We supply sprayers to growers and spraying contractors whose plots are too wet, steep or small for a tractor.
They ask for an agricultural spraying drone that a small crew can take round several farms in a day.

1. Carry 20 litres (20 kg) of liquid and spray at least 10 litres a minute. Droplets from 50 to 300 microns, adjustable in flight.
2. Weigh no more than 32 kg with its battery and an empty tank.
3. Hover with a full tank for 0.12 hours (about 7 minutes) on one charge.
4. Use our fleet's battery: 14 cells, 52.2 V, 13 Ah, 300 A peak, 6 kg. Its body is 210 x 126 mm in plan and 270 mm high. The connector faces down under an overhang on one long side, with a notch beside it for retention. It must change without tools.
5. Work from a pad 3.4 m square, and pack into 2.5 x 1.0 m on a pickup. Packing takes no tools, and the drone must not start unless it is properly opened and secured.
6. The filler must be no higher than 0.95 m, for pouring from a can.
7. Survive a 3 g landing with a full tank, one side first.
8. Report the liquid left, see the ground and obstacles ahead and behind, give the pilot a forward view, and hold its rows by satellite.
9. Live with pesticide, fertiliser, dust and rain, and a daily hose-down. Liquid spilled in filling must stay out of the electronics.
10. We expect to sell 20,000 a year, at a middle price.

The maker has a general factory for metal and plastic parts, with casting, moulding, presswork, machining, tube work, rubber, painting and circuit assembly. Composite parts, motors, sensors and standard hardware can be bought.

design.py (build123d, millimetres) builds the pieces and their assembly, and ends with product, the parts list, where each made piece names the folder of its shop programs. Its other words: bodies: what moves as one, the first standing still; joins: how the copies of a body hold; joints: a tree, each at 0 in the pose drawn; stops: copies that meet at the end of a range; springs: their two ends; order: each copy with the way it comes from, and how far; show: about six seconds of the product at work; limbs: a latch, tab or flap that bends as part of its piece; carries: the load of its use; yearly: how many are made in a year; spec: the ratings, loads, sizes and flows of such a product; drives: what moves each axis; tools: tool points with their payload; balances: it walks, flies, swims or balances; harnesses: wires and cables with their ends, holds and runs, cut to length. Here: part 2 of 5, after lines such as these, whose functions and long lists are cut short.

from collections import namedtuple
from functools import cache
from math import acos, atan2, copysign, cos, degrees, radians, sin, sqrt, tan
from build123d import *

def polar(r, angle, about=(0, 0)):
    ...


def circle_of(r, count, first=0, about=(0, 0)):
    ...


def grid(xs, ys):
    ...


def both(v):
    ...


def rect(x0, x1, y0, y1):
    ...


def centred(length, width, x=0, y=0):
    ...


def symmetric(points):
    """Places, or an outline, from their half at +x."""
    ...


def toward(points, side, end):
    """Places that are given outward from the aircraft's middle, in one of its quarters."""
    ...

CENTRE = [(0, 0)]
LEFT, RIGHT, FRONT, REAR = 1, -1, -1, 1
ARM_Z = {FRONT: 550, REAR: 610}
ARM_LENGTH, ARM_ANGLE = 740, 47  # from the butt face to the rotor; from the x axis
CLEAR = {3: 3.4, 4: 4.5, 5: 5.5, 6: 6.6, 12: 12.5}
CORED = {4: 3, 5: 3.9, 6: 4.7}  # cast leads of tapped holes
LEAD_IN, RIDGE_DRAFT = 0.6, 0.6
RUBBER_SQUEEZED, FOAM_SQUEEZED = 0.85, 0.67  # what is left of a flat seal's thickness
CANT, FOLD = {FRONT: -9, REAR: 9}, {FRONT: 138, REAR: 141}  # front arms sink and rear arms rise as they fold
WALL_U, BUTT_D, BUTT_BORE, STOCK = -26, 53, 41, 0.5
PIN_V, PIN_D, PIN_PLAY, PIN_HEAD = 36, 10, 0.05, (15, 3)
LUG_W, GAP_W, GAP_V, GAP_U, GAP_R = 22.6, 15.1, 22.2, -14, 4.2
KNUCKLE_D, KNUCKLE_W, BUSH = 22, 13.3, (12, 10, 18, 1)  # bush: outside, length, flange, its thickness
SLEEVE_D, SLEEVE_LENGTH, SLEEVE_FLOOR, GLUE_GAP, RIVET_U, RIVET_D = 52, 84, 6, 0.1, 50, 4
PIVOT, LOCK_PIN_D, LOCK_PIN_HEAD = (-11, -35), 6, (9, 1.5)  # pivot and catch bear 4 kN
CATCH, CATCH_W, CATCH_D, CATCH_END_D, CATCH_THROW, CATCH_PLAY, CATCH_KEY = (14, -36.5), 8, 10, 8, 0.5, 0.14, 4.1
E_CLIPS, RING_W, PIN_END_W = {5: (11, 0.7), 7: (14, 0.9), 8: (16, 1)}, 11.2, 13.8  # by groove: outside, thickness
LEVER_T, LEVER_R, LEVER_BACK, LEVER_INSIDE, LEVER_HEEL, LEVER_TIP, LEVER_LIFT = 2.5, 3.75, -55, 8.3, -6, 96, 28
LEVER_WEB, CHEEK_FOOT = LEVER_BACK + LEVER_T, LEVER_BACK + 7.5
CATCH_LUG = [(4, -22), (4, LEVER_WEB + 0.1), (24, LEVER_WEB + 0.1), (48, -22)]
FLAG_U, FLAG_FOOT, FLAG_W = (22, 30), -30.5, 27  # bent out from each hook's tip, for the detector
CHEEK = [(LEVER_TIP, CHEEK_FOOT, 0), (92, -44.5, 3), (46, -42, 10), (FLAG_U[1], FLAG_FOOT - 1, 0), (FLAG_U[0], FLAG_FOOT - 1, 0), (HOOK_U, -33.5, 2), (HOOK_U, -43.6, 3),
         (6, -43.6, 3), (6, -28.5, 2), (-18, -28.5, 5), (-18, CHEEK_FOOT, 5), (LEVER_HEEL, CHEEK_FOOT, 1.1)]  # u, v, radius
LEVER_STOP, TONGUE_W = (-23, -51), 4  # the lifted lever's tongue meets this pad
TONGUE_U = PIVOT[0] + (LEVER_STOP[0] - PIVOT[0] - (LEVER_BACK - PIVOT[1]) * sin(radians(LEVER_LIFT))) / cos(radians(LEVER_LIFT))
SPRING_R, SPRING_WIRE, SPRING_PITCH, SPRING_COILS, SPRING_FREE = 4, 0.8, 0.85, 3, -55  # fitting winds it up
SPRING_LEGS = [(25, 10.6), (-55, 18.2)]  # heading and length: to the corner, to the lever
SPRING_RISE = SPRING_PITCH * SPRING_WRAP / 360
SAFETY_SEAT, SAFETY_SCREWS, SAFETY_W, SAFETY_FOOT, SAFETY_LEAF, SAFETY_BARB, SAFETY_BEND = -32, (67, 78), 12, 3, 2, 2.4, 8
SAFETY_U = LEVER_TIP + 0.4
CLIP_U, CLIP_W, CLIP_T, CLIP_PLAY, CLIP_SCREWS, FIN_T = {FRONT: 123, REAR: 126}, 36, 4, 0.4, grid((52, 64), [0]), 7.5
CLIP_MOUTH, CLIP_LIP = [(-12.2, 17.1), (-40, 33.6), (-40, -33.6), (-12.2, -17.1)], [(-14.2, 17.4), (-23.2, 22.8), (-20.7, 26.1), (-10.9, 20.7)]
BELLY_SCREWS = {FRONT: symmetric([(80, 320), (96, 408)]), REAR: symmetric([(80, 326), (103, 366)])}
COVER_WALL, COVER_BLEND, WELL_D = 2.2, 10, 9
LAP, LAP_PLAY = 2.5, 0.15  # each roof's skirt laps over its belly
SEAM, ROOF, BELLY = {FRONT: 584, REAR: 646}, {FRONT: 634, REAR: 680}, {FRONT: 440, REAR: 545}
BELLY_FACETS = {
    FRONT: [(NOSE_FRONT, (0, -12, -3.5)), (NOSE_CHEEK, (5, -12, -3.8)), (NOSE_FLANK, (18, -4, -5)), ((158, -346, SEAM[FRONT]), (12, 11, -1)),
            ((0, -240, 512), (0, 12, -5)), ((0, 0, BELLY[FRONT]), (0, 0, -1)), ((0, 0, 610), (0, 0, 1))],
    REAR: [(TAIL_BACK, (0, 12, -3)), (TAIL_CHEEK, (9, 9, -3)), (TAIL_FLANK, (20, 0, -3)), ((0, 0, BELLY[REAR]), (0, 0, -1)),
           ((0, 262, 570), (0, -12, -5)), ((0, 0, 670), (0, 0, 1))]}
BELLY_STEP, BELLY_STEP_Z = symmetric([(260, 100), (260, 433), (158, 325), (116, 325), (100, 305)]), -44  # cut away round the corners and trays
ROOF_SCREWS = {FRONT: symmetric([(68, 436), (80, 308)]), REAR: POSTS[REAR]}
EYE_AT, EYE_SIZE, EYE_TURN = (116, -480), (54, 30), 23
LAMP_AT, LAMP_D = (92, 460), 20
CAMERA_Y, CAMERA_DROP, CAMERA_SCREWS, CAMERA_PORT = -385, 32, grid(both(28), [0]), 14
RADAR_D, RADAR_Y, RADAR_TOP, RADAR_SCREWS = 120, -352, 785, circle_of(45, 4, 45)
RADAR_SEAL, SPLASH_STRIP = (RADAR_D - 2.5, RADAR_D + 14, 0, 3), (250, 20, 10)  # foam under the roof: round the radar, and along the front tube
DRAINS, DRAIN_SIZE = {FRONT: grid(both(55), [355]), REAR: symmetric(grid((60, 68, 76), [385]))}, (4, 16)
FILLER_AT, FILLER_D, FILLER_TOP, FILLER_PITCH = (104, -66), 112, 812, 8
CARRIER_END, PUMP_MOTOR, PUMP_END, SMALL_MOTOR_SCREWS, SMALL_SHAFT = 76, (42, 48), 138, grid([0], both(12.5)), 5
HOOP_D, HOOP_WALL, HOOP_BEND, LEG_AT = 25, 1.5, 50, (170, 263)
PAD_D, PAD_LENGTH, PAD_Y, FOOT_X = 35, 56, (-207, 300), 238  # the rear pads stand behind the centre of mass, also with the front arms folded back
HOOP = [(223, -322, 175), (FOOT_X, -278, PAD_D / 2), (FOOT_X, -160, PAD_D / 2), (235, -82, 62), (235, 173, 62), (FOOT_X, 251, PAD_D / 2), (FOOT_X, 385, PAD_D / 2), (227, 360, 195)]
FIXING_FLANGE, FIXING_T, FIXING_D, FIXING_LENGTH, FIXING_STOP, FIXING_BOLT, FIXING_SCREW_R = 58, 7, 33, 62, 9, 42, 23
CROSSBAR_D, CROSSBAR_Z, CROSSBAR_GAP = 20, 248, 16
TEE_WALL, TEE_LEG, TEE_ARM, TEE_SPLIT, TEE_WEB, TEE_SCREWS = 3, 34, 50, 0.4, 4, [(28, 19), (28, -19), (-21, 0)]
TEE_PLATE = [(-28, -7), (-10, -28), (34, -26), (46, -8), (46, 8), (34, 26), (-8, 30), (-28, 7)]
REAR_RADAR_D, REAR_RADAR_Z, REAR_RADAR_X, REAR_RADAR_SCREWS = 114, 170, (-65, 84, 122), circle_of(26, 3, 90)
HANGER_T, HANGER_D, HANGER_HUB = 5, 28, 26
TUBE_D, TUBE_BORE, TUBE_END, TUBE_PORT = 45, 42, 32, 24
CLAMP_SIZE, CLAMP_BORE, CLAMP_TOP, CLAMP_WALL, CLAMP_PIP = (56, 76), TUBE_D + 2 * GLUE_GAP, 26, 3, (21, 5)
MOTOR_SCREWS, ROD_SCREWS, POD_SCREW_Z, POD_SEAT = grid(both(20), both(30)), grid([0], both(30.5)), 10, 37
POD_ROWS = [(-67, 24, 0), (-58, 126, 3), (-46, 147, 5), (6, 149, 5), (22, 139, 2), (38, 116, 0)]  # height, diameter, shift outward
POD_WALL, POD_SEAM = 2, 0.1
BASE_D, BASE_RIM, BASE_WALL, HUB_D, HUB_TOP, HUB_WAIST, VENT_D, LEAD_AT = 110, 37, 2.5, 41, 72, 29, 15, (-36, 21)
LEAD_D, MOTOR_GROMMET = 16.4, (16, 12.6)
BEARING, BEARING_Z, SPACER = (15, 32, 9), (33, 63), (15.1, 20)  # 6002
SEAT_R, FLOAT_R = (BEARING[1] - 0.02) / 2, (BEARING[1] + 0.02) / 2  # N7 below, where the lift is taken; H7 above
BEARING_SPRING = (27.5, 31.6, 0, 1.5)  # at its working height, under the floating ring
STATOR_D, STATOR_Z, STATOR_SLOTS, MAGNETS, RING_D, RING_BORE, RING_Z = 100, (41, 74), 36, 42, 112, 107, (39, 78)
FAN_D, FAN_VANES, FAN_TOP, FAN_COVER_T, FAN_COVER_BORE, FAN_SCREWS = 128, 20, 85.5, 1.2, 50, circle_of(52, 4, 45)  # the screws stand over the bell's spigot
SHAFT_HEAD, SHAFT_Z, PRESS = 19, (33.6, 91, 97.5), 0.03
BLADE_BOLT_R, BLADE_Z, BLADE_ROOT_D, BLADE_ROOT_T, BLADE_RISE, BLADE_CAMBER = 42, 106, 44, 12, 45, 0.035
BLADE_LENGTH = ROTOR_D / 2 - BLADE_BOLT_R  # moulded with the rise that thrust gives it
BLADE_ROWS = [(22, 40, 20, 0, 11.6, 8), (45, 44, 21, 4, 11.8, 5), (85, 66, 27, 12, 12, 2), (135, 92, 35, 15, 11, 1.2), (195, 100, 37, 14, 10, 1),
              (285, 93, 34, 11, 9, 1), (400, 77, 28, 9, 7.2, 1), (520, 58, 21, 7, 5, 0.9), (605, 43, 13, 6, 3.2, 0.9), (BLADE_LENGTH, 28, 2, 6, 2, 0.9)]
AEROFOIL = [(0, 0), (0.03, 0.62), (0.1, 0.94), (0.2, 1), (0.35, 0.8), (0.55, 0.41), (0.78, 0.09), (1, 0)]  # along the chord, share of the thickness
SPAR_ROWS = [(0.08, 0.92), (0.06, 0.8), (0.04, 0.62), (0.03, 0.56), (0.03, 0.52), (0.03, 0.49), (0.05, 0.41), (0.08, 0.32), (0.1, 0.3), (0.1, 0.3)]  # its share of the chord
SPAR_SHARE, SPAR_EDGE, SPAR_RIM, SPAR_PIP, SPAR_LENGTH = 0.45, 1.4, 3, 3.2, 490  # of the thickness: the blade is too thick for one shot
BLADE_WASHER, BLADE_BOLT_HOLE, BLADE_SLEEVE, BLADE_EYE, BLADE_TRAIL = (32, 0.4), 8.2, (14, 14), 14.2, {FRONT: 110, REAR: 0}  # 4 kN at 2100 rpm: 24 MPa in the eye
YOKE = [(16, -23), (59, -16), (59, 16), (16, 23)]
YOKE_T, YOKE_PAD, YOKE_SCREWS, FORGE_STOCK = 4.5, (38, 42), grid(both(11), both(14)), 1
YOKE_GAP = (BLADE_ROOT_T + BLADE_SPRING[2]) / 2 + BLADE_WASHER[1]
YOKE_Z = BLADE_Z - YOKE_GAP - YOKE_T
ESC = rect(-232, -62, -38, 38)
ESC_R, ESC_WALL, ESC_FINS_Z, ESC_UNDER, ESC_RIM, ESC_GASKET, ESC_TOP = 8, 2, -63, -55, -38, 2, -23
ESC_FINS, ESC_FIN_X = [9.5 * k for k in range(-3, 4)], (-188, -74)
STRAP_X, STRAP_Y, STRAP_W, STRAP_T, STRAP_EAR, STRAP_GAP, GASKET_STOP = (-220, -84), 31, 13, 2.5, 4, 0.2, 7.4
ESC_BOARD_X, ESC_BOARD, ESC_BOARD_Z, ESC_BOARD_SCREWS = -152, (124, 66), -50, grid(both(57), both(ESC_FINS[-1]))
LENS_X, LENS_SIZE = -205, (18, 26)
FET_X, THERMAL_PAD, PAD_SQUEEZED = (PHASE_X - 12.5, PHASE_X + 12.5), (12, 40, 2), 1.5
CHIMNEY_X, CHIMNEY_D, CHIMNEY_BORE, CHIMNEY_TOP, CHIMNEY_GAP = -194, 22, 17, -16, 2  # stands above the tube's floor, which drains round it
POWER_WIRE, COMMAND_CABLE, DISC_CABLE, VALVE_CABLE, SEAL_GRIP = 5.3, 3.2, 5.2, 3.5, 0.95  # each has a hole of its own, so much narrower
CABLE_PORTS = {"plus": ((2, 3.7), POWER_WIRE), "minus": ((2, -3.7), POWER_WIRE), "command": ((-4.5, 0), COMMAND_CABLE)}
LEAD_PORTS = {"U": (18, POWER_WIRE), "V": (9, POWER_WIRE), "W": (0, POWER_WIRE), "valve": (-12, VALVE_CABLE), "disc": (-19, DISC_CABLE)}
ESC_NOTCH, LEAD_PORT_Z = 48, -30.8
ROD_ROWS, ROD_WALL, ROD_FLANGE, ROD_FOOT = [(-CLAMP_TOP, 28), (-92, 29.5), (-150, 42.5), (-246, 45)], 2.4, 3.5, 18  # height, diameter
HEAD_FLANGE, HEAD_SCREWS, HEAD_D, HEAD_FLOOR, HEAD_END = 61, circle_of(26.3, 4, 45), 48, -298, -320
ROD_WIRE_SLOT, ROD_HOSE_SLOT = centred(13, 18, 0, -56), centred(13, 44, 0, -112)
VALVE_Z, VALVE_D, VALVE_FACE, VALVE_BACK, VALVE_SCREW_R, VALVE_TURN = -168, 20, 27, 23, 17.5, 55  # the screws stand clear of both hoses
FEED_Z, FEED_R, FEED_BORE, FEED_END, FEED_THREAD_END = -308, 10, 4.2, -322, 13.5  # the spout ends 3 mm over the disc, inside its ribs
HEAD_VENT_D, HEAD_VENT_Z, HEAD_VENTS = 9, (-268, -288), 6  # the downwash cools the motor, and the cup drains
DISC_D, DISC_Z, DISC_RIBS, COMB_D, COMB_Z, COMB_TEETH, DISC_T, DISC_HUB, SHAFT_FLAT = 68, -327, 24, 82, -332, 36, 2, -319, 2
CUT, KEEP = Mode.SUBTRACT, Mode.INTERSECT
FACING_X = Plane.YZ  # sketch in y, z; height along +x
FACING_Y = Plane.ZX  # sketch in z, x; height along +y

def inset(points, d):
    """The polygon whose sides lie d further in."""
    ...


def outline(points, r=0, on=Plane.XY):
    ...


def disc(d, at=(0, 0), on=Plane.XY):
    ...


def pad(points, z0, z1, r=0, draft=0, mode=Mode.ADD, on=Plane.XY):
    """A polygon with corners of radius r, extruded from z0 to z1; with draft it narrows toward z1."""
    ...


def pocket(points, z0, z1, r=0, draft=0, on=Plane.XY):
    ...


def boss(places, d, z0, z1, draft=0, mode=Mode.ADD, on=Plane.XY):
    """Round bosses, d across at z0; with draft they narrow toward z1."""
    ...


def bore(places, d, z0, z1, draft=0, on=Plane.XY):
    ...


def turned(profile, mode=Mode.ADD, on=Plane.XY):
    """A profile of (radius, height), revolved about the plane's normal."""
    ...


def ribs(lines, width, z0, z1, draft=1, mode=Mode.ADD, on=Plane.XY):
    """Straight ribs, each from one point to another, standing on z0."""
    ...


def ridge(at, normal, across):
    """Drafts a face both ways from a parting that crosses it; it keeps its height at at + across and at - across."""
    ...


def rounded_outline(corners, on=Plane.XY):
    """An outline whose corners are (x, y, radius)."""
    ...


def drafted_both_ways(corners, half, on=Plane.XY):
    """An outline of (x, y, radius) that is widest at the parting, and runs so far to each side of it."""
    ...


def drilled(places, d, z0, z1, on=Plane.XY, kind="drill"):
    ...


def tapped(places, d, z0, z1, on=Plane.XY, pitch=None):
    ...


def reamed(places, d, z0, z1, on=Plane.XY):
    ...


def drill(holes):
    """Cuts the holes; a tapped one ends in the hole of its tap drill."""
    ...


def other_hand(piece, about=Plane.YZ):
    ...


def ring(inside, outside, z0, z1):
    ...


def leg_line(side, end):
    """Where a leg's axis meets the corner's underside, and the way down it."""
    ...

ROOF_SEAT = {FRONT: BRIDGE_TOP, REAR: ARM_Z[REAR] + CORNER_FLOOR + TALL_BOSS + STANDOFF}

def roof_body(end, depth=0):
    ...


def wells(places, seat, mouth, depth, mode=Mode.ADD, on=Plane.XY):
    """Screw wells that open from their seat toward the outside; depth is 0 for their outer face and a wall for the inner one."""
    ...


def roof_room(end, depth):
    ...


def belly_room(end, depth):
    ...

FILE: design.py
def lap_ring(end, outer, inner):
    """The band of the seam between two depths under the roof's skin."""
    wide, narrow = (section(roof_body(end, depth), Plane.XY.offset(SEAM[end]), mode=Mode.PRIVATE) for depth in (outer, inner))
    return wide - narrow


def roof_skirt(end):
    with BuildPart() as skirt:
        extrude(lap_ring(end, 0, COVER_WALL / 2), LAP, (0, 0, -1))
        belly_notches(end, CUT)
    return skirt.part


def roof_shell(end):
    add(roof_room(end, 0))
    add(roof_room(end, COVER_WALL), mode=CUT)
    split(bisect_by=Plane.XY.offset(SEAM[end]))
    add(roof_skirt(end))
    bore(toward(ROOF_SCREWS[end], LEFT, end), CLEAR[4], ROOF_SEAT[end], ROOF[end])


def belly_notches(end, mode):
    """For the corners, and at the nose for the stereo cameras."""
    pad(toward(BELLY_STEP, LEFT, end), ARM_Z[end] + BELLY_STEP_Z, SEAM[end] + 1, 0, -2, mode)
    for side in (LEFT, RIGHT) if end == FRONT else ():
        pad(centred(EYE_SIZE[0], 24), -EYE_SIZE[1], 1, 0, -3, mode, eye_plane(side))


def belly_shell(end):
    add(belly_room(end, 0))
    add(belly_room(end, COVER_WALL), mode=CUT)
    split(bisect_by=Plane.XY.offset(SEAM[end]), keep=Keep.BOTTOM)
    extrude(lap_ring(end, -COVER_WALL, COVER_WALL / 2 + LAP_PLAY), LAP + LAP_PLAY, (0, 0, -1), mode=CUT)
    belly_notches(end, CUT)
    for x, y in toward(DRAINS[end], LEFT, end):
        pocket(centred(*DRAIN_SIZE, x, y), BELLY[end], BELLY[end] + COVER_WALL, 1.5)
    bore(toward(BELLY_SCREWS[end], LEFT, end), CLEAR[4], BELLY[end], SEAM[end])


def eye_plane(side):
    """On the seam, behind a camera's window; y looks inward."""
    return Plane(Pos(side * EYE_AT[0], EYE_AT[1], SEAM[FRONT]) * Rot(0, 0, side * EYE_TURN))


def lamp_plane(side):
    """On the chin's corner facet, looking out."""
    (x0, y0, z0), (i, j, k) = BELLY_FACETS[FRONT][1]
    x, z = LAMP_AT
    return Plane((side * x, y0 - (i * (x - x0) + k * (z - z0)) / j, z), z_dir=(side * i, j, k))


LAMP_HOLES = [hole for side in (LEFT, RIGHT) for hole in drilled(CENTRE, LAMP_D, 0, -COVER_WALL - 1, lamp_plane(side))]


def make_nose_roof():
    with BuildPart() as cover:
        roof_shell(FRONT)
        bore([(0, RADAR_Y)], RADAR_D + 2, ROOF[FRONT] - COVER_WALL, ROOF[FRONT])
    return cover.part


@cache
def nose_belly_moulding():
    with BuildPart() as cover:
        belly_shell(FRONT)
        bore([(x, CAMERA_Y + y) for x, y in CAMERA_SCREWS], CLEAR[4], BELLY[FRONT], BELLY[FRONT] + COVER_WALL)
        bore([(0, CAMERA_Y)], CAMERA_PORT, BELLY[FRONT], BELLY[FRONT] + COVER_WALL)
    return cover.part


def make_nose_belly():
    with BuildPart() as cover:
        add(nose_belly_moulding())
        drill(LAMP_HOLES)
    return cover.part


def make_splash_strip():
    """Keeps the filler's spill out of the nose."""
    with BuildPart() as strip:
        pad(centred(*SPLASH_STRIP[:2]), 0, SPLASH_STRIP[2], 2)
    return strip.part


def make_radar_seal():
    return ring(*RADAR_SEAL)


def make_tail_roof():
    with BuildPart() as cover:
        roof_shell(REAR)
    return cover.part


def make_tail_belly():
    with BuildPart() as cover:
        belly_shell(REAR)
    return cover.part


# ---------------------------------------------------------------- landing gear
def leg_plane(side, end):
    """At the top of a leg: z up the tube, x the way that it leans."""
    top, down = leg_line(side, end)
    across = Vector(0, 0, 1).cross(down)
    return Plane(top, down.cross(across), -down)


def fixing_flange(end):
    """The face that bears on the corner, seen from the fixing's tube."""
    return Plane(Rot(0, degrees(acos(-leg_line(LEFT, end)[1].Z)), 0))


def fixing_holes(end):
    return (tapped(circle_of(FIXING_SCREW_R, 3, 60), 5, 0, -FIXING_T - 2, fixing_flange(end))
            + drilled([(-FIXING_BOLT, 0)], CLEAR[5], FIXING_D / 2, -FIXING_D / 2 - 3, FACING_Y))


@cache
def fixing_casting(end):
    face = fixing_flange(end)
    with BuildPart() as casting:
        boss(CENTRE, FIXING_FLANGE + 2, 15, -25, 2)
        split(bisect_by=face.offset(-FIXING_T))
        boss(CENTRE, FIXING_D + 1, 10, -FIXING_LENGTH, 0.8)
        split(bisect_by=face, keep=Keep.BOTTOM)
        split(bisect_by=Plane((0, FIXING_FLANGE / 2, 0), z_dir=(0, *polar(1, -RIDGE_DRAFT))), keep=Keep.BOTTOM)  # the gate's flat
        bore(CENTRE, HOOP_D - 0.8, -FIXING_LENGTH, 10, 1.3)
    return casting.part


def leg_fixing(end):
    with BuildPart() as fixing:
        add(fixing_casting(end))
        bore(CENTRE, HOOP_D + 0.2, -FIXING_LENGTH, -FIXING_STOP)
        bore(CENTRE, HOOP_D + 0.2 + 2 * LEAD_IN, -FIXING_LENGTH, LEAD_IN - FIXING_LENGTH, 45)
        drill(fixing_holes(end))
    return fixing.part


def make_front_leg_fixing():
    return leg_fixing(FRONT)


def make_rear_leg_fixing():
    return leg_fixing(REAR)


def hoop_corners(side):
    first, last = (top + down * FIXING_STOP for top, down in (leg_line(side, FRONT), leg_line(side, REAR)))
    return [first, *(Vector(side * x, y, z) for x, y, z in HOOP), last]


def hoop_holes(side):
    return [hole for end in (FRONT, REAR) for hole in drilled([(-FIXING_BOLT, 0)], CLEAR[5], HOOP_D / 2, -HOOP_D / 2 - 3, Plane(leg_plane(side, end).location * FACING_Y.location))]


@cache
def make_left_hoop():
    """Landing hoop with a raised waist, bent from one tube."""
    with BuildPart() as hoop:
        with BuildLine() as path:
            FilletPolyline(*hoop_corners(LEFT), radius=HOOP_BEND)
        with BuildSketch(Plane(path.wire() @ 0, z_dir=path.wire() % 0)):
            Circle(HOOP_D / 2)
            Circle(HOOP_D / 2 - HOOP_WALL, mode=CUT)
        sweep(path=path.wire())
        drill(hoop_holes(LEFT))
    return hoop.part


def make_right_hoop():
    return other_hand(make_left_hoop())


def make_foot_pad():
    """A rubber sleeve on each foot; it takes the edge off a landing."""
    with BuildPart() as sleeve:
        boss(CENTRE, PAD_D, *both(PAD_LENGTH / 2))
        chamfer(sleeve.edges().filter_by(GeomType.CIRCLE), 2.5)
        bore(CENTRE, HOOP_D - 0.5, *both(PAD_LENGTH))
    return sleeve.part


def tee_plane(side):
    """Where crossbar and rear leg meet: x along the bar toward the middle, y up the leg's plane."""
    top, down = leg_line(side, REAR)
    inward = Vector(-side, 0, 0)
    return Plane(top + down * ((CROSSBAR_Z - top.Z) / down.Z), inward, down.cross(inward))


CROSSBAR_X, CROSSBAR_Y, _ = tee_plane(LEFT).origin
TEE_LEG_PLANE = Plane(Rot(0, 0, degrees(acos(leg_line(LEFT, REAR)[1].X)) - 90) * FACING_Y.location)
HANGER_BOLT_X = REAR_RADAR_X[2] + HANGER_HUB - 9
CROSSBAR_HOLES = drilled([(0, HANGER_BOLT_X)], CLEAR[4], CROSSBAR_D / 2, -CROSSBAR_D / 2 - 3, FACING_Y)


def make_crossbar():
    with BuildPart() as bar:
        turned(rect(CROSSBAR_D / 2 - HOOP_WALL, CROSSBAR_D / 2, CROSSBAR_GAP - CROSSBAR_X, CROSSBAR_X - CROSSBAR_GAP), on=FACING_X)
        drill(CROSSBAR_HOLES)
    return bar.part


@cache
def make_tee_half_a():
    """Half of the clamp that joins the crossbar to a leg."""
    leg, bar = HOOP_D / 2 + TEE_WALL, CROSSBAR_D / 2 + TEE_WALL
    with BuildPart() as tee:
        turned([(0, -TEE_LEG - 1), (leg, -TEE_LEG), (leg, TEE_LEG), (0, TEE_LEG + 1)], on=TEE_LEG_PLANE)
        turned([(0, 0), (bar, 0), (bar, TEE_ARM), (0, TEE_ARM + 1)], on=FACING_X)
        pad(TEE_PLATE, TEE_SPLIT, TEE_WEB, 5, 2)
        split(bisect_by=Plane.XY.offset(TEE_SPLIT))
        bore(CENTRE, HOOP_D, -TEE_LEG - 2, TEE_LEG + 2, on=TEE_LEG_PLANE)
        bore(CENTRE, CROSSBAR_D, 0, TEE_ARM + 2, on=FACING_X)
        bore(TEE_SCREWS, CLEAR[4], 0, TEE_WEB)
    return tee.part


def make_tee_half_b():
    return other_hand(make_tee_half_a(), Plane.XZ)


HANGER_DROP = CROSSBAR_Z - REAR_RADAR_Z
HANGER_HOLES = drilled([(HANGER_DROP, HANGER_BOLT_X - REAR_RADAR_X[2])], CLEAR[4], HANGER_D / 2, -HANGER_D / 2 - 3, FACING_X)


@cache
def radar_hanger_moulding():
    with BuildPart() as hanger:
        pad(symmetric([(20, -32), (35, -14), (35, 14), (23, HANGER_DROP - 12), (11, HANGER_DROP + 4)]), 0, HANGER_T, 6, 2)
        boss([(0, HANGER_DROP)], HANGER_D + 0.4, 0, HANGER_HUB, 1)
        ribs([((side * 30, -4), (side * 7, HANGER_DROP - 9)) for side in (1, -1)], 3.4, HANGER_T, 17)
        bore([(0, HANGER_DROP)], CROSSBAR_D + 0.55, 0, HANGER_HUB, 0.5)
        bore(REAR_RADAR_SCREWS, CLEAR[4], 0, HANGER_T)
        bore(CENTRE, 24, 0, HANGER_T, 1)
    return hanger.part


def make_radar_hanger():
    with BuildPart() as hanger:
        add(radar_hanger_moulding())
        drill(HANGER_HOLES)
    return hanger.part


# ---------------------------------------------------------------- fold hinge and lock
ROOT_HOLES = (reamed([(0, PIN_V)], BUSH[0], KNUCKLE_W, -KNUCKLE_W - 6) + reamed([CATCH], CATCH_D, CATCH_W, -CATCH_W - 5)
              + tapped([(0, CATCH[0])], 4, CATCH_LUG[1][1], CATCH[1] - 3, FACING_Y) + tapped(grid([0], SAFETY_SCREWS), 3, SAFETY_SEAT, SAFETY_SEAT + 6.5, FACING_Y)
              + [hole for way in (1, -1) for hole in drilled([(RIVET_U, 0)], RIVET_D + 0.1, way * SLEEVE_D / 2, way * (SLEEVE_D / 2 - 8))])


@cache
def root_casting():
    with BuildPart() as casting:
        for way in (1, -1):  # drafted both ways from the parting
            boss([(0, PIN_V)], KNUCKLE_D, 0, way * KNUCKLE_W, 1.5)
            pad([(0.5, 19), (14, 19), (8, PIN_V + 2), (0.5, PIN_V + 2)], 0, way * (KNUCKLE_W - 0.5), 1, 1.5)
            pad([(4, 23), (52, 23), (4, PIN_V + 9)], 0, way * 2.5, 0.6, 3)
            pad(CATCH_LUG, 0, way * 4, 3, 2)
            pad(rect(SAFETY_SCREWS[0] - 5, SAFETY_SCREWS[1] + 5, SAFETY_SEAT, -23), 0, way * 3.5, 1, 1)
            boss([CATCH], CATCH_D + 8.4, 0, way * CATCH_W, 2)
            bore([CATCH], CATCH_D - 0.8, way * CATCH_W, 0, 3.4)
            bore([(0, PIN_V)], BUSH[0] - 1.2, way * KNUCKLE_W, 0, 2.6)
        boss(CENTRE, SLEEVE_D, 0, SLEEVE_LENGTH, on=FACING_X)
        bore(CENTRE, TUBE_D - 0.6, SLEEVE_LENGTH, SLEEVE_FLOOR + STOCK, 1.1, FACING_X)
        bore(CENTRE, BUTT_BORE + 1, 0, SLEEVE_FLOOR + STOCK, 8, FACING_X)
        for way in (1, -1):  # cores the knuckle's neck
            bore([(6, 27)], 4.6, way * KNUCKLE_W, way * 2, 3)
    return casting.part


def make_root_connector():
    """The arm's half of the hinge: a sleeve for the tube, the knuckle and the lug of the catch pin."""
    with BuildPart() as root:
        add(root_casting())
        bore(CENTRE, TUBE_D + 2 * GLUE_GAP, SLEEVE_LENGTH, SLEEVE_FLOOR, on=FACING_X)
        bore(CENTRE, TUBE_D + 2 * GLUE_GAP + 2 * LEAD_IN, SLEEVE_LENGTH, SLEEVE_LENGTH - LEAD_IN, 45, FACING_X)
        drill(ROOT_HOLES)
    return root.part


PIN_GROOVE = (8, -LUG_W - 1.1, -LUG_W)  # DIN 6799
PIN_R = (PIN_D - PIN_PLAY) / 2
PIN_PROFILE = [(0, -LUG_W - 4), (PIN_R - 0.8, -LUG_W - 4), (PIN_R, -LUG_W - 3.2), (PIN_R, LUG_W - 0.3), (PIN_HEAD[0] / 2, LUG_W - 0.3),
               (PIN_HEAD[0] / 2, LUG_W + PIN_HEAD[1] - 1.1), (PIN_HEAD[0] / 2 - 0.8, LUG_W + PIN_HEAD[1] - 0.3), (0, LUG_W + PIN_HEAD[1] - 0.3)]


def make_hinge_pin():
    with BuildPart() as pin:
        turned(PIN_PROFILE)
        turned(rect(PIN_GROOVE[0] / 2, PIN_D, *PIN_GROOVE[1:]), CUT)
    return pin.part


def clip_groove(d, way, on=Plane.XY):
    """DIN 6799."""
    turned(rect(d / 2, d, way * RING_W, way * (RING_W + E_CLIPS[d][1] + 0.05)), CUT, on)


def make_catch_pin():
    """Its ends, which carry the rollers, are eccentric: turned with a key until the lever closes with 90 N, then locked by the set screw."""
    with BuildPart() as pin:
        boss(CENTRE, CATCH_D - CATCH_PLAY, *both(CATCH_W))
        boss([(0, CATCH_THROW)], CATCH_END_D - PIN_PLAY, *both(PIN_END_W))
        pocket(circle_of(CATCH_KEY / sqrt(3), 6, 0, (0, CATCH_THROW)), *both(PIN_END_W))
        for way in (1, -1):
            clip_groove(7, way, Plane((0, CATCH_THROW, 0)))
    return pin.part


def make_lock_lever():
    """A channel whose two hooks roll over the catch pin and come to rest past dead centre, with the web on the lug; only then does a flag face the detector."""
    t, r, outer = LEVER_T, LEVER_R, LEVER_INSIDE + LEVER_T
    channel = [(0, -outer, 0), (0, -LEVER_INSIDE, 0), (LEVER_WEB, -LEVER_INSIDE, r), (LEVER_WEB, LEVER_INSIDE, r),
               (0, LEVER_INSIDE, 0), (0, outer, 0), (LEVER_BACK, outer, r + t), (LEVER_BACK, -outer, r + t)]
    flag = [(FLAG_FOOT - 1, LEVER_INSIDE, 0), (FLAG_FOOT + r + t, LEVER_INSIDE, r + t), (FLAG_FOOT + r + t, FLAG_W, 0), (FLAG_FOOT + r, FLAG_W, 0), (FLAG_FOOT + r, outer, r), (FLAG_FOOT - 1, outer, 0)]
    with BuildPart() as lever:
        extrude(rounded_outline(channel, FACING_X), LEVER_TIP + 1, both=True)
        extrude(rounded_outline([(LEVER_HEEL, LEVER_BACK - 1, 0), (LEVER_TIP, LEVER_BACK - 1, 0), *CHEEK]), outer + 1, both=True, mode=KEEP)
        for way in (1, -1):
            extrude(rounded_outline([(v, way * w, bend) for v, w, bend in flag], FACING_X.offset(FLAG_U[0])), FLAG_U[1] - FLAG_U[0], (1, 0, 0))
        pad(rect(TONGUE_U, LEVER_HEEL, LEVER_BACK, LEVER_WEB), *both(TONGUE_W / 2))
        bore([PIVOT], LOCK_PIN_D + 0.15, -outer, outer)
    return lever.part


def spring_leg(n):
    """Where a leg leaves the coil, and its tip."""
    (heading, length), way = SPRING_LEGS[n], 1 - 2 * n
    root = polar(SPRING_R, heading + way * 90)
    return [Vector(*at, -way * SPRING_RISE / 2) for at in (root, polar(length, heading, root))]


def make_lock_spring():
    """Lifts a lever that isn't latched, so that neither the crew nor the detector takes it for shut."""
    with BuildPart() as spring:
        turned(rect(SPRING_R - SPRING_WIRE / 2, SPRING_R + SPRING_WIRE / 2 + 0.02, *both((SPRING_RISE + SPRING_PITCH) / 2)))
        for root, tip in map(spring_leg, (0, 1)):
            boss(CENTRE, SPRING_WIRE, 0, (tip - root).length, on=Plane(root, z_dir=tip - root))
    return spring.part


SAFETY_HOLES = drilled(grid([0], SAFETY_SCREWS), CLEAR[3], SAFETY_SEAT, SAFETY_SEAT - SAFETY_FOOT - 2, FACING_Y)

@cache
def safety_catch_moulding():
    heel, back, top, hook = SAFETY_SCREWS[0] - 5, SAFETY_U + SAFETY_LEAF, SAFETY_SEAT - SAFETY_FOOT, LEVER_BACK - 0.3
    side = [(heel, SAFETY_SEAT, 0), (back, SAFETY_SEAT, 3), (back, hook - 6, 3), (back + 3, hook - 13, 0.6), (SAFETY_U + 3, hook - 13.8, 0.6), (SAFETY_U, hook - 6, 0),
            (SAFETY_U - SAFETY_BARB, hook - 0.8, 0), (SAFETY_U - SAFETY_BARB, hook, 0), (SAFETY_U, hook, 0), (SAFETY_U, top, 1.5), (heel, top, 1)]
    with BuildPart() as catch:
        drafted_both_ways(side, SAFETY_W / 2)
    return catch.part


def make_safety_catch():
    """Clicks over the shut lever's tip; a thumb holds it aside while the lever is lifted."""
    with BuildPart() as catch:
        add(safety_catch_moulding())
        drill(SAFETY_HOLES)
    return catch.part


def make_arm_clip():
    """Stops the folded arm, and holds it with 75 N."""
    r = (TUBE_D + CLIP_PLAY) / 2
    with BuildPart() as clip:
        boss(CENTRE, 2 * (r + CLIP_T) + 0.8, 0, CLIP_W, 0.6)
        pad(rect(r, CLIP_SCREWS[1][0] + 5.5, -10, 10), 0, CLIP_T, 2, 1)
        ribs([grid((r, CLIP_SCREWS[1][0] + 3), [y]) for y in both(7.8)], 3.4, CLIP_T, 14)
        bore(CENTRE, 2 * r, 0, CLIP_W, -0.6)
        pocket(CLIP_MOUTH, CLIP_W, 0, 0, 0.6)
        for way in (1, -1):
            pad(toward(CLIP_LIP, 1, way), 0, CLIP_W, 1.2, 0.6)
        bore(CLIP_SCREWS, CLEAR[4], 0, CLIP_T)
    return clip.part


def make_arm_tube(side):
    """Roll-wrapped carbon under a ply of glass, which insulates it from the castings. Its maker delivers it cut and drilled; the rivet holes follow the hinge's cant."""
    roll = side * CANT[FRONT]
    with BuildPart() as tube:
        turned(rect(TUBE_BORE / 2, TUBE_D / 2, SLEEVE_FLOOR - ARM_LENGTH, TUBE_END), on=FACING_X)
        bore(CENTRE, TUBE_PORT, 0, -TUBE_D)
        bore([(CHIMNEY_X, 0)], CHIMNEY_D + 2 * CHIMNEY_GAP, 0, -TUBE_D)
        bore([(CLAMP_PIP[0], 0)], CLAMP_PIP[1] + 0.2, -TUBE_D, TUBE_D)
        bore([(RIVET_U - ARM_LENGTH, 0)], RIVET_D + 0.1, -TUBE_D, TUBE_D, on=Plane(Rot(roll, 0, 0)))
    return tube.part


# ---------------------------------------------------------------- motor mount and pod
CLAMP_HOLES = (drilled(MOTOR_SCREWS, CLEAR[6], CLAMP_TOP, -3) + tapped(ROD_SCREWS, 4, CLAMP_TOP, CLAMP_TOP - 8.5)
               + [hole for way in (1, -1) for hole in tapped([(POD_SCREW_Z, 0)], 4, way * POD_SEAT, way * (POD_SEAT - 9.5), FACING_Y)])


@cache
def motor_clamp_casting():
    with BuildPart() as casting:
        boss(CENTRE, TUBE_D + 2 * CLAMP_WALL, *both(CLAMP_SIZE[0]), on=FACING_X)
        pad(centred(100, 100), 0, CLAMP_WALL)
        pad(centred(CLAMP_SIZE[0], 2 * POD_SEAT + 0.1), 0, CLAMP_TOP, 7, 1.2, KEEP)
        boss(MOTOR_SCREWS, 13, CLAMP_WALL, CLAMP_TOP, 1.5)
        for way in (1, -1):
            pad(rect(-4.4, 4.4, way * 14, way * (POD_SEAT - 0.05)), CLAMP_WALL, CLAMP_TOP, 1.5, 1)
        ribs([(MOTOR_SCREWS[k], MOTOR_SCREWS[k + 1]) for k in (0, 2)], 4.5, CLAMP_WALL, CLAMP_TOP, 1.5)
        bore(CENTRE, CLAMP_BORE, *both(CLAMP_SIZE[0]), on=FACING_X)
        boss([(CLAMP_PIP[0], 0)], CLAMP_PIP[1], TUBE_D / 2 + 0.5, TUBE_BORE / 2, 5)  # clocks the motor on the tube
        bore(CENTRE, TUBE_PORT + 1, 15, CLAMP_TOP, 3)
        bore(MOTOR_SCREWS, CORED[6] + 1.6, CLAMP_TOP, 0, 2)
    return casting.part


def make_motor_clamp():
    """Two of these are bedded on the tube in epoxy, and meet face to face: their posts take the screws' pull. The motor stands on one, and the spray rod hangs from the other."""
    with BuildPart() as clamp:
        add(motor_clamp_casting())
        drill(CLAMP_HOLES)
    return clamp.part


POD_WELLS = grid(both(POD_SCREW_Z), [0])


@cache
def pod_room(depth):
    side = inset([(0, POD_ROWS[0][0]), *((d / 2, z) for z, d, _ in POD_ROWS), (0, POD_ROWS[-1][0])], depth)[1:-1]
    with BuildPart() as body:
        loft([disc(2 * r, (row[2], 0), Plane.XY.offset(z)) for (r, z), row in zip(side, POD_ROWS)], ruled=True)
        wells(POD_WELLS, POD_SEAT, POD_ROWS[3][1] / 2 + 2, COVER_WALL * (1 - depth / POD_WALL), CUT, FACING_Y)
    return body.part


def pod_openings(mode):
    """For the motor, the spray rod, the tube and the controller."""
    boss(CENTRE, BASE_D + 1, BASE_RIM - 6, BASE_RIM + 6, mode=mode)
    boss(CENTRE, ROD_ROWS[1][1] + 0.5, POD_ROWS[0][0] - 5, POD_ROWS[0][0] + 8, mode=mode)
    boss(CENTRE, TUBE_D + 0.6, -85, -50, mode=mode, on=FACING_X)
    pad(rect(ESC_FINS_Z - 6, ESC_TOP + 4, -85, ESC[1][0] + 6), -1, ESC[2][1] + 1, 0, 2, mode, FACING_Y)


@cache
def make_pod_half_a():
    with BuildPart() as half:
        add(pod_room(0))
        add(pod_room(POD_WALL), mode=CUT)
        pod_openings(CUT)
        split(bisect_by=FACING_Y.offset(POD_SEAM))
        bore(POD_WELLS, CLEAR[4], POD_SEAT, POD_SEAT + COVER_WALL, on=FACING_Y)
    return half.part


def make_pod_half_b():
    return other_hand(make_pod_half_a(), Plane.XZ)


# ---------------------------------------------------------------- motor
BASE_HOLES = tapped(MOTOR_SCREWS, 6, CLAMP_TOP, BASE_RIM + 2)
BASE_VENTS = [polar(42, angle) for angle in (0, 28, 90, 180, 212, 270, 332)]
SEAT_LOW, SEAT_HIGH = BEARING_Z[0] + BEARING[2], BEARING_Z[1] - BEARING_SPRING[3]


@cache
def motor_base_casting():
    floor, seat = CLAMP_TOP + BASE_WALL, BEARING[1] - 2 * STOCK
    with BuildPart() as casting:
        boss(CENTRE, BASE_D, CLAMP_TOP, BASE_RIM, 1.5)
        bore(CENTRE, BASE_D - 2 * BASE_WALL, BASE_RIM, floor, 3.5)
        boss(CENTRE, HUB_D + 2.4, floor, HUB_TOP + STOCK, 1)
        boss(MOTOR_SCREWS, 13, floor, BASE_RIM, 3)
        ribs([((x / 2, y / 2), (1.47 * x, 1.47 * y)) for x, y in MOTOR_SCREWS], 4, floor, BASE_RIM - 0.5, 3)
        bore(CENTRE, seat, CLAMP_TOP, SEAT_LOW - STOCK, 2.4)
        bore(CENTRE, HUB_WAIST - 0.6, SEAT_LOW - STOCK, HUB_TOP + STOCK, 1.7)
        bore(BASE_VENTS, VENT_D, floor, CLAMP_TOP, 6)
        bore([LEAD_AT], LEAD_D, floor, CLAMP_TOP, 6)
        bore(MOTOR_SCREWS, CORED[6], BASE_RIM, CLAMP_TOP, 3)
    return casting.part


def make_motor_base():
    with BuildPart() as base:
        add(motor_base_casting())
        turned([(0, CLAMP_TOP), (SEAT_R, CLAMP_TOP), (SEAT_R, SEAT_LOW), (HUB_WAIST / 2, SEAT_LOW), (HUB_WAIST / 2, SEAT_HIGH),
                (FLOAT_R, SEAT_HIGH), (FLOAT_R, HUB_TOP - 0.5), (FLOAT_R + 0.5, HUB_TOP), (HUB_D / 2 - 0.5, HUB_TOP), (HUB_D / 2, HUB_TOP - 0.5),
                (HUB_D / 2, STATOR_Z[0]), (HUB_D, STATOR_Z[0]), (HUB_D, HUB_TOP + 1), (0, HUB_TOP + 1)], CUT)
        drill(BASE_HOLES)
    return base.part


BELL_HOLES = tapped(YOKE_SCREWS, 5, YOKE_Z, RING_Z[1] - 2) + tapped(FAN_SCREWS, 3, FAN_TOP, FAN_TOP - 5.6)
SPIGOT_Z = RING_Z[1] - 3.5


@cache
def motor_bell_casting():
    under, deck = RING_Z[1], RING_Z[1] + 2.2
    with BuildPart() as casting:
        boss(CENTRE, FAN_D - 2, under, deck, 3)
        boss(CENTRE, RING_BORE + 1.2, under, SPIGOT_Z, 3)
        bore(CENTRE, RING_BORE - 5, SPIGOT_Z, under, 5)
        boss(CENTRE, 20.8, under, HUB_TOP - STOCK, 3)
        boss(CENTRE, 22.6, deck, SHAFT_Z[1], 2)
        boss(YOKE_SCREWS, 11, deck, YOKE_Z, 2)
        ribs([((x / 2, y / 2), (x, y)) for x, y in YOKE_SCREWS], 5, deck, SHAFT_Z[1] - 0.5, 2)
        boss(FAN_SCREWS, 8, deck, FAN_TOP, 3)
        ribs(zip(circle_of(45, FAN_VANES, 45), circle_of(FAN_D / 2 - 1.5, FAN_VANES, 45)), 2.2, deck, FAN_TOP, 3)
        ribs(zip(circle_of(11, 10, 9), circle_of(46, 10, 9)), 3, deck, FAN_TOP - 1, 3)
        bore(circle_of(36, 10, 27), 14, deck, under, 6)  # the fan draws its air up through the windings
        bore(CENTRE, BEARING[0] - 1, HUB_TOP - STOCK, SHAFT_Z[1], 2.2)
        bore(YOKE_SCREWS, CORED[5], YOKE_Z, under, 2.4)
    return casting.part


def make_motor_bell():
    """Carries the magnet ring below, and the fan and the rotor above."""
    with BuildPart() as bell:
        add(motor_bell_casting())
        turned([(RING_BORE / 2, RING_Z[1]), (RING_BORE / 2, SPIGOT_Z + 0.5), (RING_BORE / 2 - 0.5, SPIGOT_Z), (FAN_D / 2, SPIGOT_Z), (FAN_D / 2, RING_Z[1])], CUT)
        bore(CENTRE, 30, HUB_TOP - 1, HUB_TOP)
        bore(CENTRE, BEARING[0], HUB_TOP, SHAFT_Z[1])
        drill(BELL_HOLES)
    return bell.part


SHAFT_THREAD = 13
SHAFT_PROFILE = [(BEARING[0] / 2 - 0.5, SHAFT_Z[0]), (BEARING[0] / 2, SHAFT_Z[0] + 1), (BEARING[0] / 2, HUB_TOP + 0.5), ((BEARING[0] + PRESS) / 2, HUB_TOP + 1.5),
                 ((BEARING[0] + PRESS) / 2, SHAFT_Z[1]), (SHAFT_HEAD / 2, SHAFT_Z[1]), (SHAFT_HEAD / 2, SHAFT_Z[2])]


def make_motor_shaft():
    """Its head takes the lift from the bell, and centres the rotor."""
    with BuildPart() as shaft:
        turned([(0, SHAFT_Z[0]), *SHAFT_PROFILE, (0, SHAFT_Z[2])])
        drill(tapped(CENTRE, 6, SHAFT_Z[0], SHAFT_Z[0] + SHAFT_THREAD))
    return shaft.part


def make_bearing_spacer():
    """Lets the shaft's screw clamp both inner rings without loading the balls."""
    return ring(*SPACER, SEAT_LOW, BEARING_Z[1])


def make_fan_cover():
    with BuildPart() as cover:
        turned(rect(FAN_COVER_BORE / 2, FAN_D / 2, 0, FAN_COVER_T))
        bore(FAN_SCREWS, CLEAR[3], 0, FAN_COVER_T)
    return cover.part


# ---------------------------------------------------------------- rotor
@cache
def blade_clamp_forging():
    with BuildPart() as forging:
        pad(symmetric(YOKE), -FORGE_STOCK, YOKE_T + FORGE_STOCK, 12, 4)
        pad(centred(YOKE_PAD[0] + 3, YOKE_PAD[1]), YOKE_T + FORGE_STOCK, YOKE_T + YOKE_GAP + FORGE_STOCK, 4, 5)
    return forging.part


def make_blade_clamp():
    """Two of these, pad to pad, form the fork for both blades."""
    with BuildPart() as clamp:
        add(blade_clamp_forging())
        pad(centred(130, 60), 0, YOKE_T + YOKE_GAP, mode=KEEP)
        for way in (1, -1):
            pocket(rect(way * YOKE_PAD[0] / 2, way * 70, -30, 30), YOKE_T, 20)
        bore(CENTRE, SHAFT_HEAD + 0.15, 0, 20)
        bore(YOKE_SCREWS, CLEAR[5], 0, 20)
        bore(grid(both(BLADE_BOLT_R), [0]), BLADE_BOLT_HOLE, 0, 20)
    return clamp.part


def make_blade_sleeve():
    """Keeps the blade off the bolt's thread, and takes the bolt's pull between the clamps."""
    return ring(BLADE_BOLT_HOLE, BLADE_SLEEVE[0], 0, BLADE_SLEEVE[1])


def blade_section(x, chord, lead, pitch, thick, edge, start=0, end=1):
    """Upper and lower side of the aerofoil at x, each from the leading edge to the trailing edge."""
    rise, camber = BLADE_RISE * (x / BLADE_LENGTH) ** 2, BLADE_CAMBER * chord * min(pitch / 7, 1)
    along = [(start + s * (end - start), share) for s, share in AEROFOIL]
    return [[Vector(x, lead - s * chord, 4 * camber * s * (1 - s) + way * (edge + (thick - edge) * share) / 2 + rise + (lead - s * chord) * tan(radians(pitch)))
             for s, share in along] for way in (1, -1)]


def aerofoil_side(points):
    return Edge.make_spline(points, parameters=[0, 0.06, 0.14, 0.24, 0.38, 0.57, 0.79, 1])


def blade_form(rows, root_d, root_t):
    sections = [Face(Wire([aerofoil_side(top), Edge.make_line(top[-1], under[-1]), aerofoil_side(under), Edge.make_line(under[0], top[0])]))
                for top, under in (blade_section(*row) for row in rows)]
    r = root_d / 2
    with BuildPart() as form:
        extrude(rounded_outline([(-r, -r, r - 2), (r + 4, -r, 2), (r + 4, r, 2), (-r, r, r - 2)]), root_t / 2, both=True, taper=1.5)
        loft(sections)
    return form.part


@cache
def blade_outside():
    """Twisted and tapered. Its thick nose makes it stiff in twist and brings its mass near its lift: moist, it is free of flutter to 2800 rpm."""
    with BuildPart() as blade:
        add(blade_form(BLADE_ROWS, BLADE_ROOT_D, BLADE_ROOT_T))
        bore(CENTRE, BLADE_EYE, *both(BLADE_ROOT_T))
    return blade.part


@cache
def plain_spar():
    rows = [(*row[:4], max(SPAR_SHARE * row[4], SPAR_EDGE), SPAR_EDGE, *span) for row, span in zip(BLADE_ROWS, SPAR_ROWS)]
    with BuildPart() as spar:
        add(blade_form(rows, BLADE_ROOT_D - 2 * SPAR_RIM, SPAR_SHARE * BLADE_ROOT_T))
        split(bisect_by=FACING_X.offset(SPAR_LENGTH), keep=Keep.BOTTOM)
    return spar.part


@cache
def spar_with_pips():
    with BuildPart() as spar:
        add(plain_spar())
        for top, under in (blade_section(*row) for row in BLADE_ROWS[4:7]):
            x, y, z = (top[3] + under[3]) / 2
            for reach in both(BLADE_ROOT_T / 2):
                boss([(x, y)], SPAR_PIP, z + reach / 10, z + reach, 3)
    return spar.part


@cache
def make_blade_spar_ccw():
    """The first shot. Its eye and its pips hold it in the middle of the blade's mould."""
    with BuildPart() as spar:
        add(spar_with_pips())
        add(blade_outside(), mode=KEEP)
    return spar.part


def make_blade_spar_cw():
    return other_hand(make_blade_spar_ccw(), Plane.XZ)


@cache
def make_blade_ccw():
    """The second shot, of the same nylon, all round the spar."""
    with BuildPart() as blade:
        add(blade_outside())
        add(spar_with_pips(), mode=CUT)
    return blade.part


def make_blade_cw():
    return other_hand(make_blade_ccw(), Plane.XZ)


# ---------------------------------------------------------------- speed controller
STRAP_SCREWS = grid(STRAP_X, both(STRAP_Y))
ESC_POSTS = [(ESC_BOARD_X + x, y) for x, y in ESC_BOARD_SCREWS]
ESC_HOLES = tapped(STRAP_SCREWS, 4, ESC_RIM, ESC_RIM - 10) + tapped(ESC_POSTS, 3, ESC_BOARD_Z, ESC_BOARD_Z - 7.5)
ESC_FLOOR = ESC_UNDER + ESC_WALL


@cache
def controller_case_casting():
    with BuildPart() as casting:
        pad(ESC, ESC_RIM, ESC_UNDER, ESC_R, 2.5)
        pocket(inset(ESC, ESC_WALL), ESC_RIM, ESC_FLOOR, ESC_R - ESC_WALL, 2.5)
        boss(STRAP_SCREWS, 9.6, ESC_FLOOR, ESC_RIM, 2)
        ribs([((x, y), (x, copysign(ESC[2][1] - 1, y))) for x, y in STRAP_SCREWS], 8, ESC_FLOOR, ESC_RIM, 2)
        bore(STRAP_SCREWS, CORED[4], ESC_RIM, ESC_RIM - 11, 2.5)
        boss(ESC_POSTS, 7, ESC_FLOOR, ESC_BOARD_Z, 4)
        boss(ESC_POSTS, 7.5, ESC_UNDER, ESC_FINS_Z + 1, 3)
        for x in FET_X:  # squeeze the thermal pads
            pad(centred(THERMAL_PAD[0] + 1, THERMAL_PAD[1] + 1, ESC_BOARD_X + x), ESC_FLOOR, ESC_BOARD_Z - PAD_SQUEEZED, 1, 10)
        ribs([grid(ESC_FIN_X, [y]) for y in ESC_FINS], 2.4, ESC_UNDER, ESC_FINS_Z, 3)
        pocket(centred(*LENS_SIZE, LENS_X), ESC_UNDER, ESC_FLOOR, 4, -5)
    return casting.part


def make_controller_case():
    with BuildPart() as case:
        add(controller_case_casting())
        drill(ESC_HOLES)
    return case.part


GASKET_WINDOW = [(-227, -24), (-213, -24), (-210, -33), (-94, -33), (-91, -24), (-67, -24), (-67, 24), (-91, 24), (-94, 33), (-210, 33), (-213, 24), (-227, 24)]


def make_controller_gasket():
    with BuildPart() as gasket:
        pad(ESC, 0, ESC_GASKET, ESC_R)
        pocket(GASKET_WINDOW, 0, ESC_GASKET)
        bore(STRAP_SCREWS, GASKET_STOP + 0.2, 0, ESC_GASKET)
    return gasket.part


TRAY_RIM_Z = ESC_RIM + FOAM_SQUEEZED * ESC_GASKET
CHIMNEY = [(CHIMNEY_X, 0)]


def tray_notch(mode):
    pad(centred(10, ESC_NOTCH, ESC[1][0]), TRAY_RIM_Z, ESC_TOP - ESC_WALL, 0, 3, mode)


def make_controller_tray():
    """The controller's lid, with a cradle at each strap, two rails along each side, and a chimney that leads the arm's cable up into the tube."""
    roof = ESC_TOP - ESC_WALL
    with BuildPart() as tray:
        pad(ESC, TRAY_RIM_Z, ESC_TOP, ESC_R, 1.5)
        pocket(inset(ESC, ESC_WALL), TRAY_RIM_Z, roof, ESC_R - ESC_WALL, 1.5)
        boss(STRAP_SCREWS, 12, roof, TRAY_RIM_Z, 1)
        boss(STRAP_SCREWS, GASKET_STOP, TRAY_RIM_Z, ESC_RIM, 1)
        boss(STRAP_SCREWS, 10, ESC_TOP, -STRAP_GAP, 1)
        ribs([grid([x], both(STRAP_Y)) for x in STRAP_X], 3.2, ESC_TOP, -4)
        for y, top in ((STRAP_Y + 2, -18), (STRAP_Y - 2.5, -12)):
            ribs([grid(STRAP_X, [side]) for side in both(y)], 1.6, ESC_TOP, top)
        bore(CENTRE, TUBE_D, ESC[0][0], ESC[1][0], on=FACING_X)
        bore(STRAP_SCREWS, CLEAR[4] + 0.5, ESC_RIM, 0, 0.55)
        boss(CHIMNEY, CHIMNEY_D, ESC_TOP, CHIMNEY_TOP, 1)
        bore(CHIMNEY, CHIMNEY_BORE, roof, CHIMNEY_TOP, 0.6)
        tray_notch(CUT)
    return tray.part


def make_cable_seal():
    """Plugs the chimney from within."""
    roof = ESC_TOP - ESC_WALL
    with BuildPart() as seal:
        boss(CENTRE, CHIMNEY_BORE + 1.1, roof, CHIMNEY_TOP)
        chamfer(seal.faces().sort_by(Axis.Z)[-1].edges(), 0.8)
        boss(CENTRE, CHIMNEY_D, roof, roof - 1.5)
        for at, d in CABLE_PORTS.values():
            bore([at], SEAL_GRIP * d, roof - 1.5, CHIMNEY_TOP)
    return seal.part


def make_lead_seal():
    """Plugs the tray's notch round the motor's three leads and the stalk's two cables."""
    face = ESC[1][0]
    with BuildPart() as seal:
        pad(rect(*both(ESC_NOTCH / 2 + 3), ESC_RIM - 2, ESC_TOP), face, face + 2, 2, 2, on=FACING_X)
        pad(rect(*both(ESC_NOTCH / 2 + 0.2), TRAY_RIM_Z, ESC_TOP - ESC_WALL + 0.6), face, face - 4, 0.3, on=FACING_X)
        for y, d in LEAD_PORTS.values():
            bore([(y, LEAD_PORT_Z)], SEAL_GRIP * d, face - 4, face + 2, on=FACING_X)  # each is slit to the edge for laying its lead in
    return seal.part


def make_controller_strap():
    outer = TUBE_D / 2 + STRAP_T
    with BuildPart() as strap:
        boss(CENTRE, 2 * outer, *both(STRAP_W), on=FACING_X)
        pad(centred(30, 100), 0, STRAP_EAR)
        pad(centred(STRAP_W, 2 * STRAP_Y + 12), 0, outer + 1, 5, 1, KEEP)
        bore(CENTRE, TUBE_D, *both(STRAP_W), on=FACING_X)
        bore(grid([0], both(STRAP_Y)), CLEAR[4], 0, STRAP_EAR)
    return strap.part


def make_lamp_lens():
    window = centred(*LENS_SIZE)
    with BuildPart() as lens:
        pad(inset(window, -2), 0, -7, 6, 20)
        pad(inset(window, 0.05), 0, ESC_WALL, 4, 1)
        pocket(inset(window, 1.6), ESC_WALL, -5, 3, 8)
    return lens.part


# ---------------------------------------------------------------- spray stalk
ROD_END, ROD_SEAT, ROD_PLAN = ROD_ROWS[-1][0], -CLAMP_TOP - ROD_FOOT, centred(ROD_ROWS[0][1] + 1, 2 * POD_SEAT - 1)
VALVE_POSTS = circle_of(VALVE_SCREW_R, 2, VALVE_TURN, (0, VALVE_Z))


def rod_side(depth):
    return [(d / 2 - depth, z) for z, d in ROD_ROWS] + [(0, ROD_END), (0, -CLAMP_TOP)]


def make_spray_rod():
    """A tapered tube with a boxed foot above and a flange below, the valve's seat and a slot for its hose outside, and one for the cables inside."""
    with BuildPart() as rod:
        pad(ROD_PLAN, -CLAMP_TOP, ROD_SEAT - 1, 14)
        ridge((0, 0, ROD_SEAT), (0, 0, -1), (1, 0, 0))
        pocket(inset(ROD_PLAN, ROD_WALL), -CLAMP_TOP, ROD_SEAT + ROD_FLANGE, 14 - ROD_WALL, 1)
        boss(ROD_SCREWS, 9.6, ROD_SEAT + ROD_FLANGE, -CLAMP_TOP, 1)
        turned(rod_side(0))
        with BuildPart():
            boss(CENTRE, HEAD_FLANGE, ROD_END, ROD_END + 2 * ROD_FLANGE)
            ridge((0, 0, ROD_END + ROD_FLANGE), (0, 0, 1), (HEAD_SCREWS[0][0], 0, 0))
        boss([(0, VALVE_Z)], VALVE_D + 5, VALVE_FACE, 0, -1, on=FACING_X)
        boss(VALVE_POSTS, 6, VALVE_FACE, 0, -1, on=FACING_X)
        turned(rod_side(ROD_WALL), CUT)
        bore([(0, VALVE_Z)], VALVE_D + 0.6, VALVE_FACE, 0, 0.6, FACING_X)
        bore(VALVE_POSTS, 2.4, VALVE_FACE, 0, 0.6, FACING_X)
        pocket(ROD_WIRE_SLOT, -VALVE_FACE, 0, 6, 0.6, FACING_X)
        pocket(ROD_HOSE_SLOT, VALVE_FACE, 0, 6, 0.6, FACING_X)
        bore(ROD_SCREWS, CLEAR[4] + 0.3, -CLAMP_TOP, ROD_SEAT - 2, 0.55)
        bore(HEAD_SCREWS, CLEAR[3], ROD_END, ROD_END + 2 * ROD_FLANGE)
    return rod.part


HEAD_HOLES = tapped([(0, FEED_Z)], 8, HEAD_D / 2, FEED_THREAD_END, FACING_X) + [
    hole for x, y in circle_of(1, HEAD_VENTS) for hole in drilled(grid([0], HEAD_VENT_Z), HEAD_VENT_D, HEAD_D / 2, HEAD_D / 2 - 8, Plane((0, 0, 0), (-y, x, 0), (x, y, 0)))]
FEED_CORE = ([(0, FEED_Z)], 6.5, HEAD_D / 2, FEED_THREAD_END, 0.6)


@cache
def atomizer_head_moulding():
    under, neck = HEAD_FLOOR - ROD_WALL, HEAD_D / 2 - ROD_WALL
    with BuildPart() as head:
        boss(CENTRE, HEAD_D, ROD_END, HEAD_END, 1)
        boss(CENTRE, HEAD_FLANGE, ROD_END, ROD_END - ROD_WALL, 0.6)
        boss(HEAD_SCREWS, 7.4, ROD_END - ROD_WALL, ROD_END - 13, 1)
        bore(CENTRE, 2 * neck, ROD_END, HEAD_FLOOR, 1)
        bore(CENTRE, 2 * neck - 2.2, HEAD_END, under, 1)
        pad(rect(FEED_R, neck - 0.5, -6.4, 6.4), under, FEED_Z - 6.5, 1, 1)  # takes the feed elbow
        boss([(FEED_R, 0)], FEED_BORE + 3.6, under, FEED_END, 0.6)
        boss(CENTRE, 15.6, under, FEED_END, 0.6)  # laps over the disc's hub, and keeps the liquid off the shaft
        bore(CENTRE, 12, under, FEED_END, -0.6)
        bore([(FEED_R, 0)], FEED_BORE + 0.2, FEED_END, FEED_Z + 4, 0.6)
        bore(*FEED_CORE, FACING_X)
        pocket(rect(FEED_THREAD_END, neck - 2, -3.6, 3.6), HEAD_FLOOR, FEED_Z + 6.6, 1, 2)
        bore(CENTRE, 12, HEAD_FLOOR, under)
        bore(SMALL_MOTOR_SCREWS, CLEAR[3], HEAD_FLOOR, under)
        bore(HEAD_SCREWS, 2.4, ROD_END, ROD_END - 11, 0.6)
    return head.part


def make_atomizer_head():
    with BuildPart() as head:
        add(atomizer_head_moulding())
        drill(HEAD_HOLES)
    return head.part


def flatted(d, flat, z0, z1, mode, draft=0):
    """A round section with one flat."""
    with BuildSketch(Plane.XY.offset(z0)) as section:
        Circle(d / 2)
        with Locations((flat + d / 2, 0)):
            Rectangle(d, d, mode=CUT)
    extrude(section.sketch, z1 - z0, taper=draft, mode=mode)


def make_atomizer_disc():
    """First stage: its ribs lead the liquid to the rim in threads."""
    with BuildPart() as plate:
        boss(CENTRE, DISC_D, DISC_Z, DISC_Z + DISC_T, 10)
        boss(CENTRE, 10, DISC_Z + DISC_T, DISC_HUB, 3)
        ribs(zip(circle_of(14, DISC_RIBS), circle_of(DISC_D / 2 - 1, DISC_RIBS, 10)), 1.3, DISC_Z + DISC_T, DISC_Z + DISC_T + 2.5, 2)
        flatted(SMALL_SHAFT + 0.1, SHAFT_FLAT + 0.05, DISC_Z, DISC_HUB, CUT)
    return plate.part


def make_atomizer_comb():
    """Second stage: a ring of teeth that breaks the threads into droplets."""
    with BuildPart() as comb:
        boss(CENTRE, COMB_D, COMB_Z, COMB_Z + DISC_T, 5)
        boss(CENTRE, 10, COMB_Z + DISC_T, DISC_Z, 3)
        ribs(zip(circle_of(COMB_D / 2 - 4.5, COMB_TEETH), circle_of(COMB_D / 2 - 0.8, COMB_TEETH)), 1.8, COMB_Z + DISC_T, DISC_Z + DISC_T + 2.5, 1.5)
        flatted(SMALL_SHAFT + 0.1, SHAFT_FLAT + 0.05, COMB_Z, DISC_Z, CUT)
    return comb.part


# ---------------------------------------------------------------- tank
def shrunk(corners, depth):
    """The rounded outline that lies depth further in."""
    return [(*at, r and abs(r - depth)) for at, (*_, r) in zip(inset([corner[:2] for corner in corners], depth), corners)]


def both_halves(corners, narrower=0):
    return [(side * (x - narrower), y, r) for side in (1, -1) for x, y, r in corners[::side]]


def helical(section, arcs, z, about=(0, 0), mode=Mode.ADD):
    """Stretches of the filler's thread."""
    face = outline([(FILLER_D / 2 + out, up) for out, up in section], 0, Plane.XZ)
    for start, turn in arcs:
        angles = [start + turn * k / 12 for k in range(13)]
        loft([Pos(*about, z + FILLER_PITCH * angle / 360) * Rot(0, 0, angle) * face for angle in angles], mode=mode)
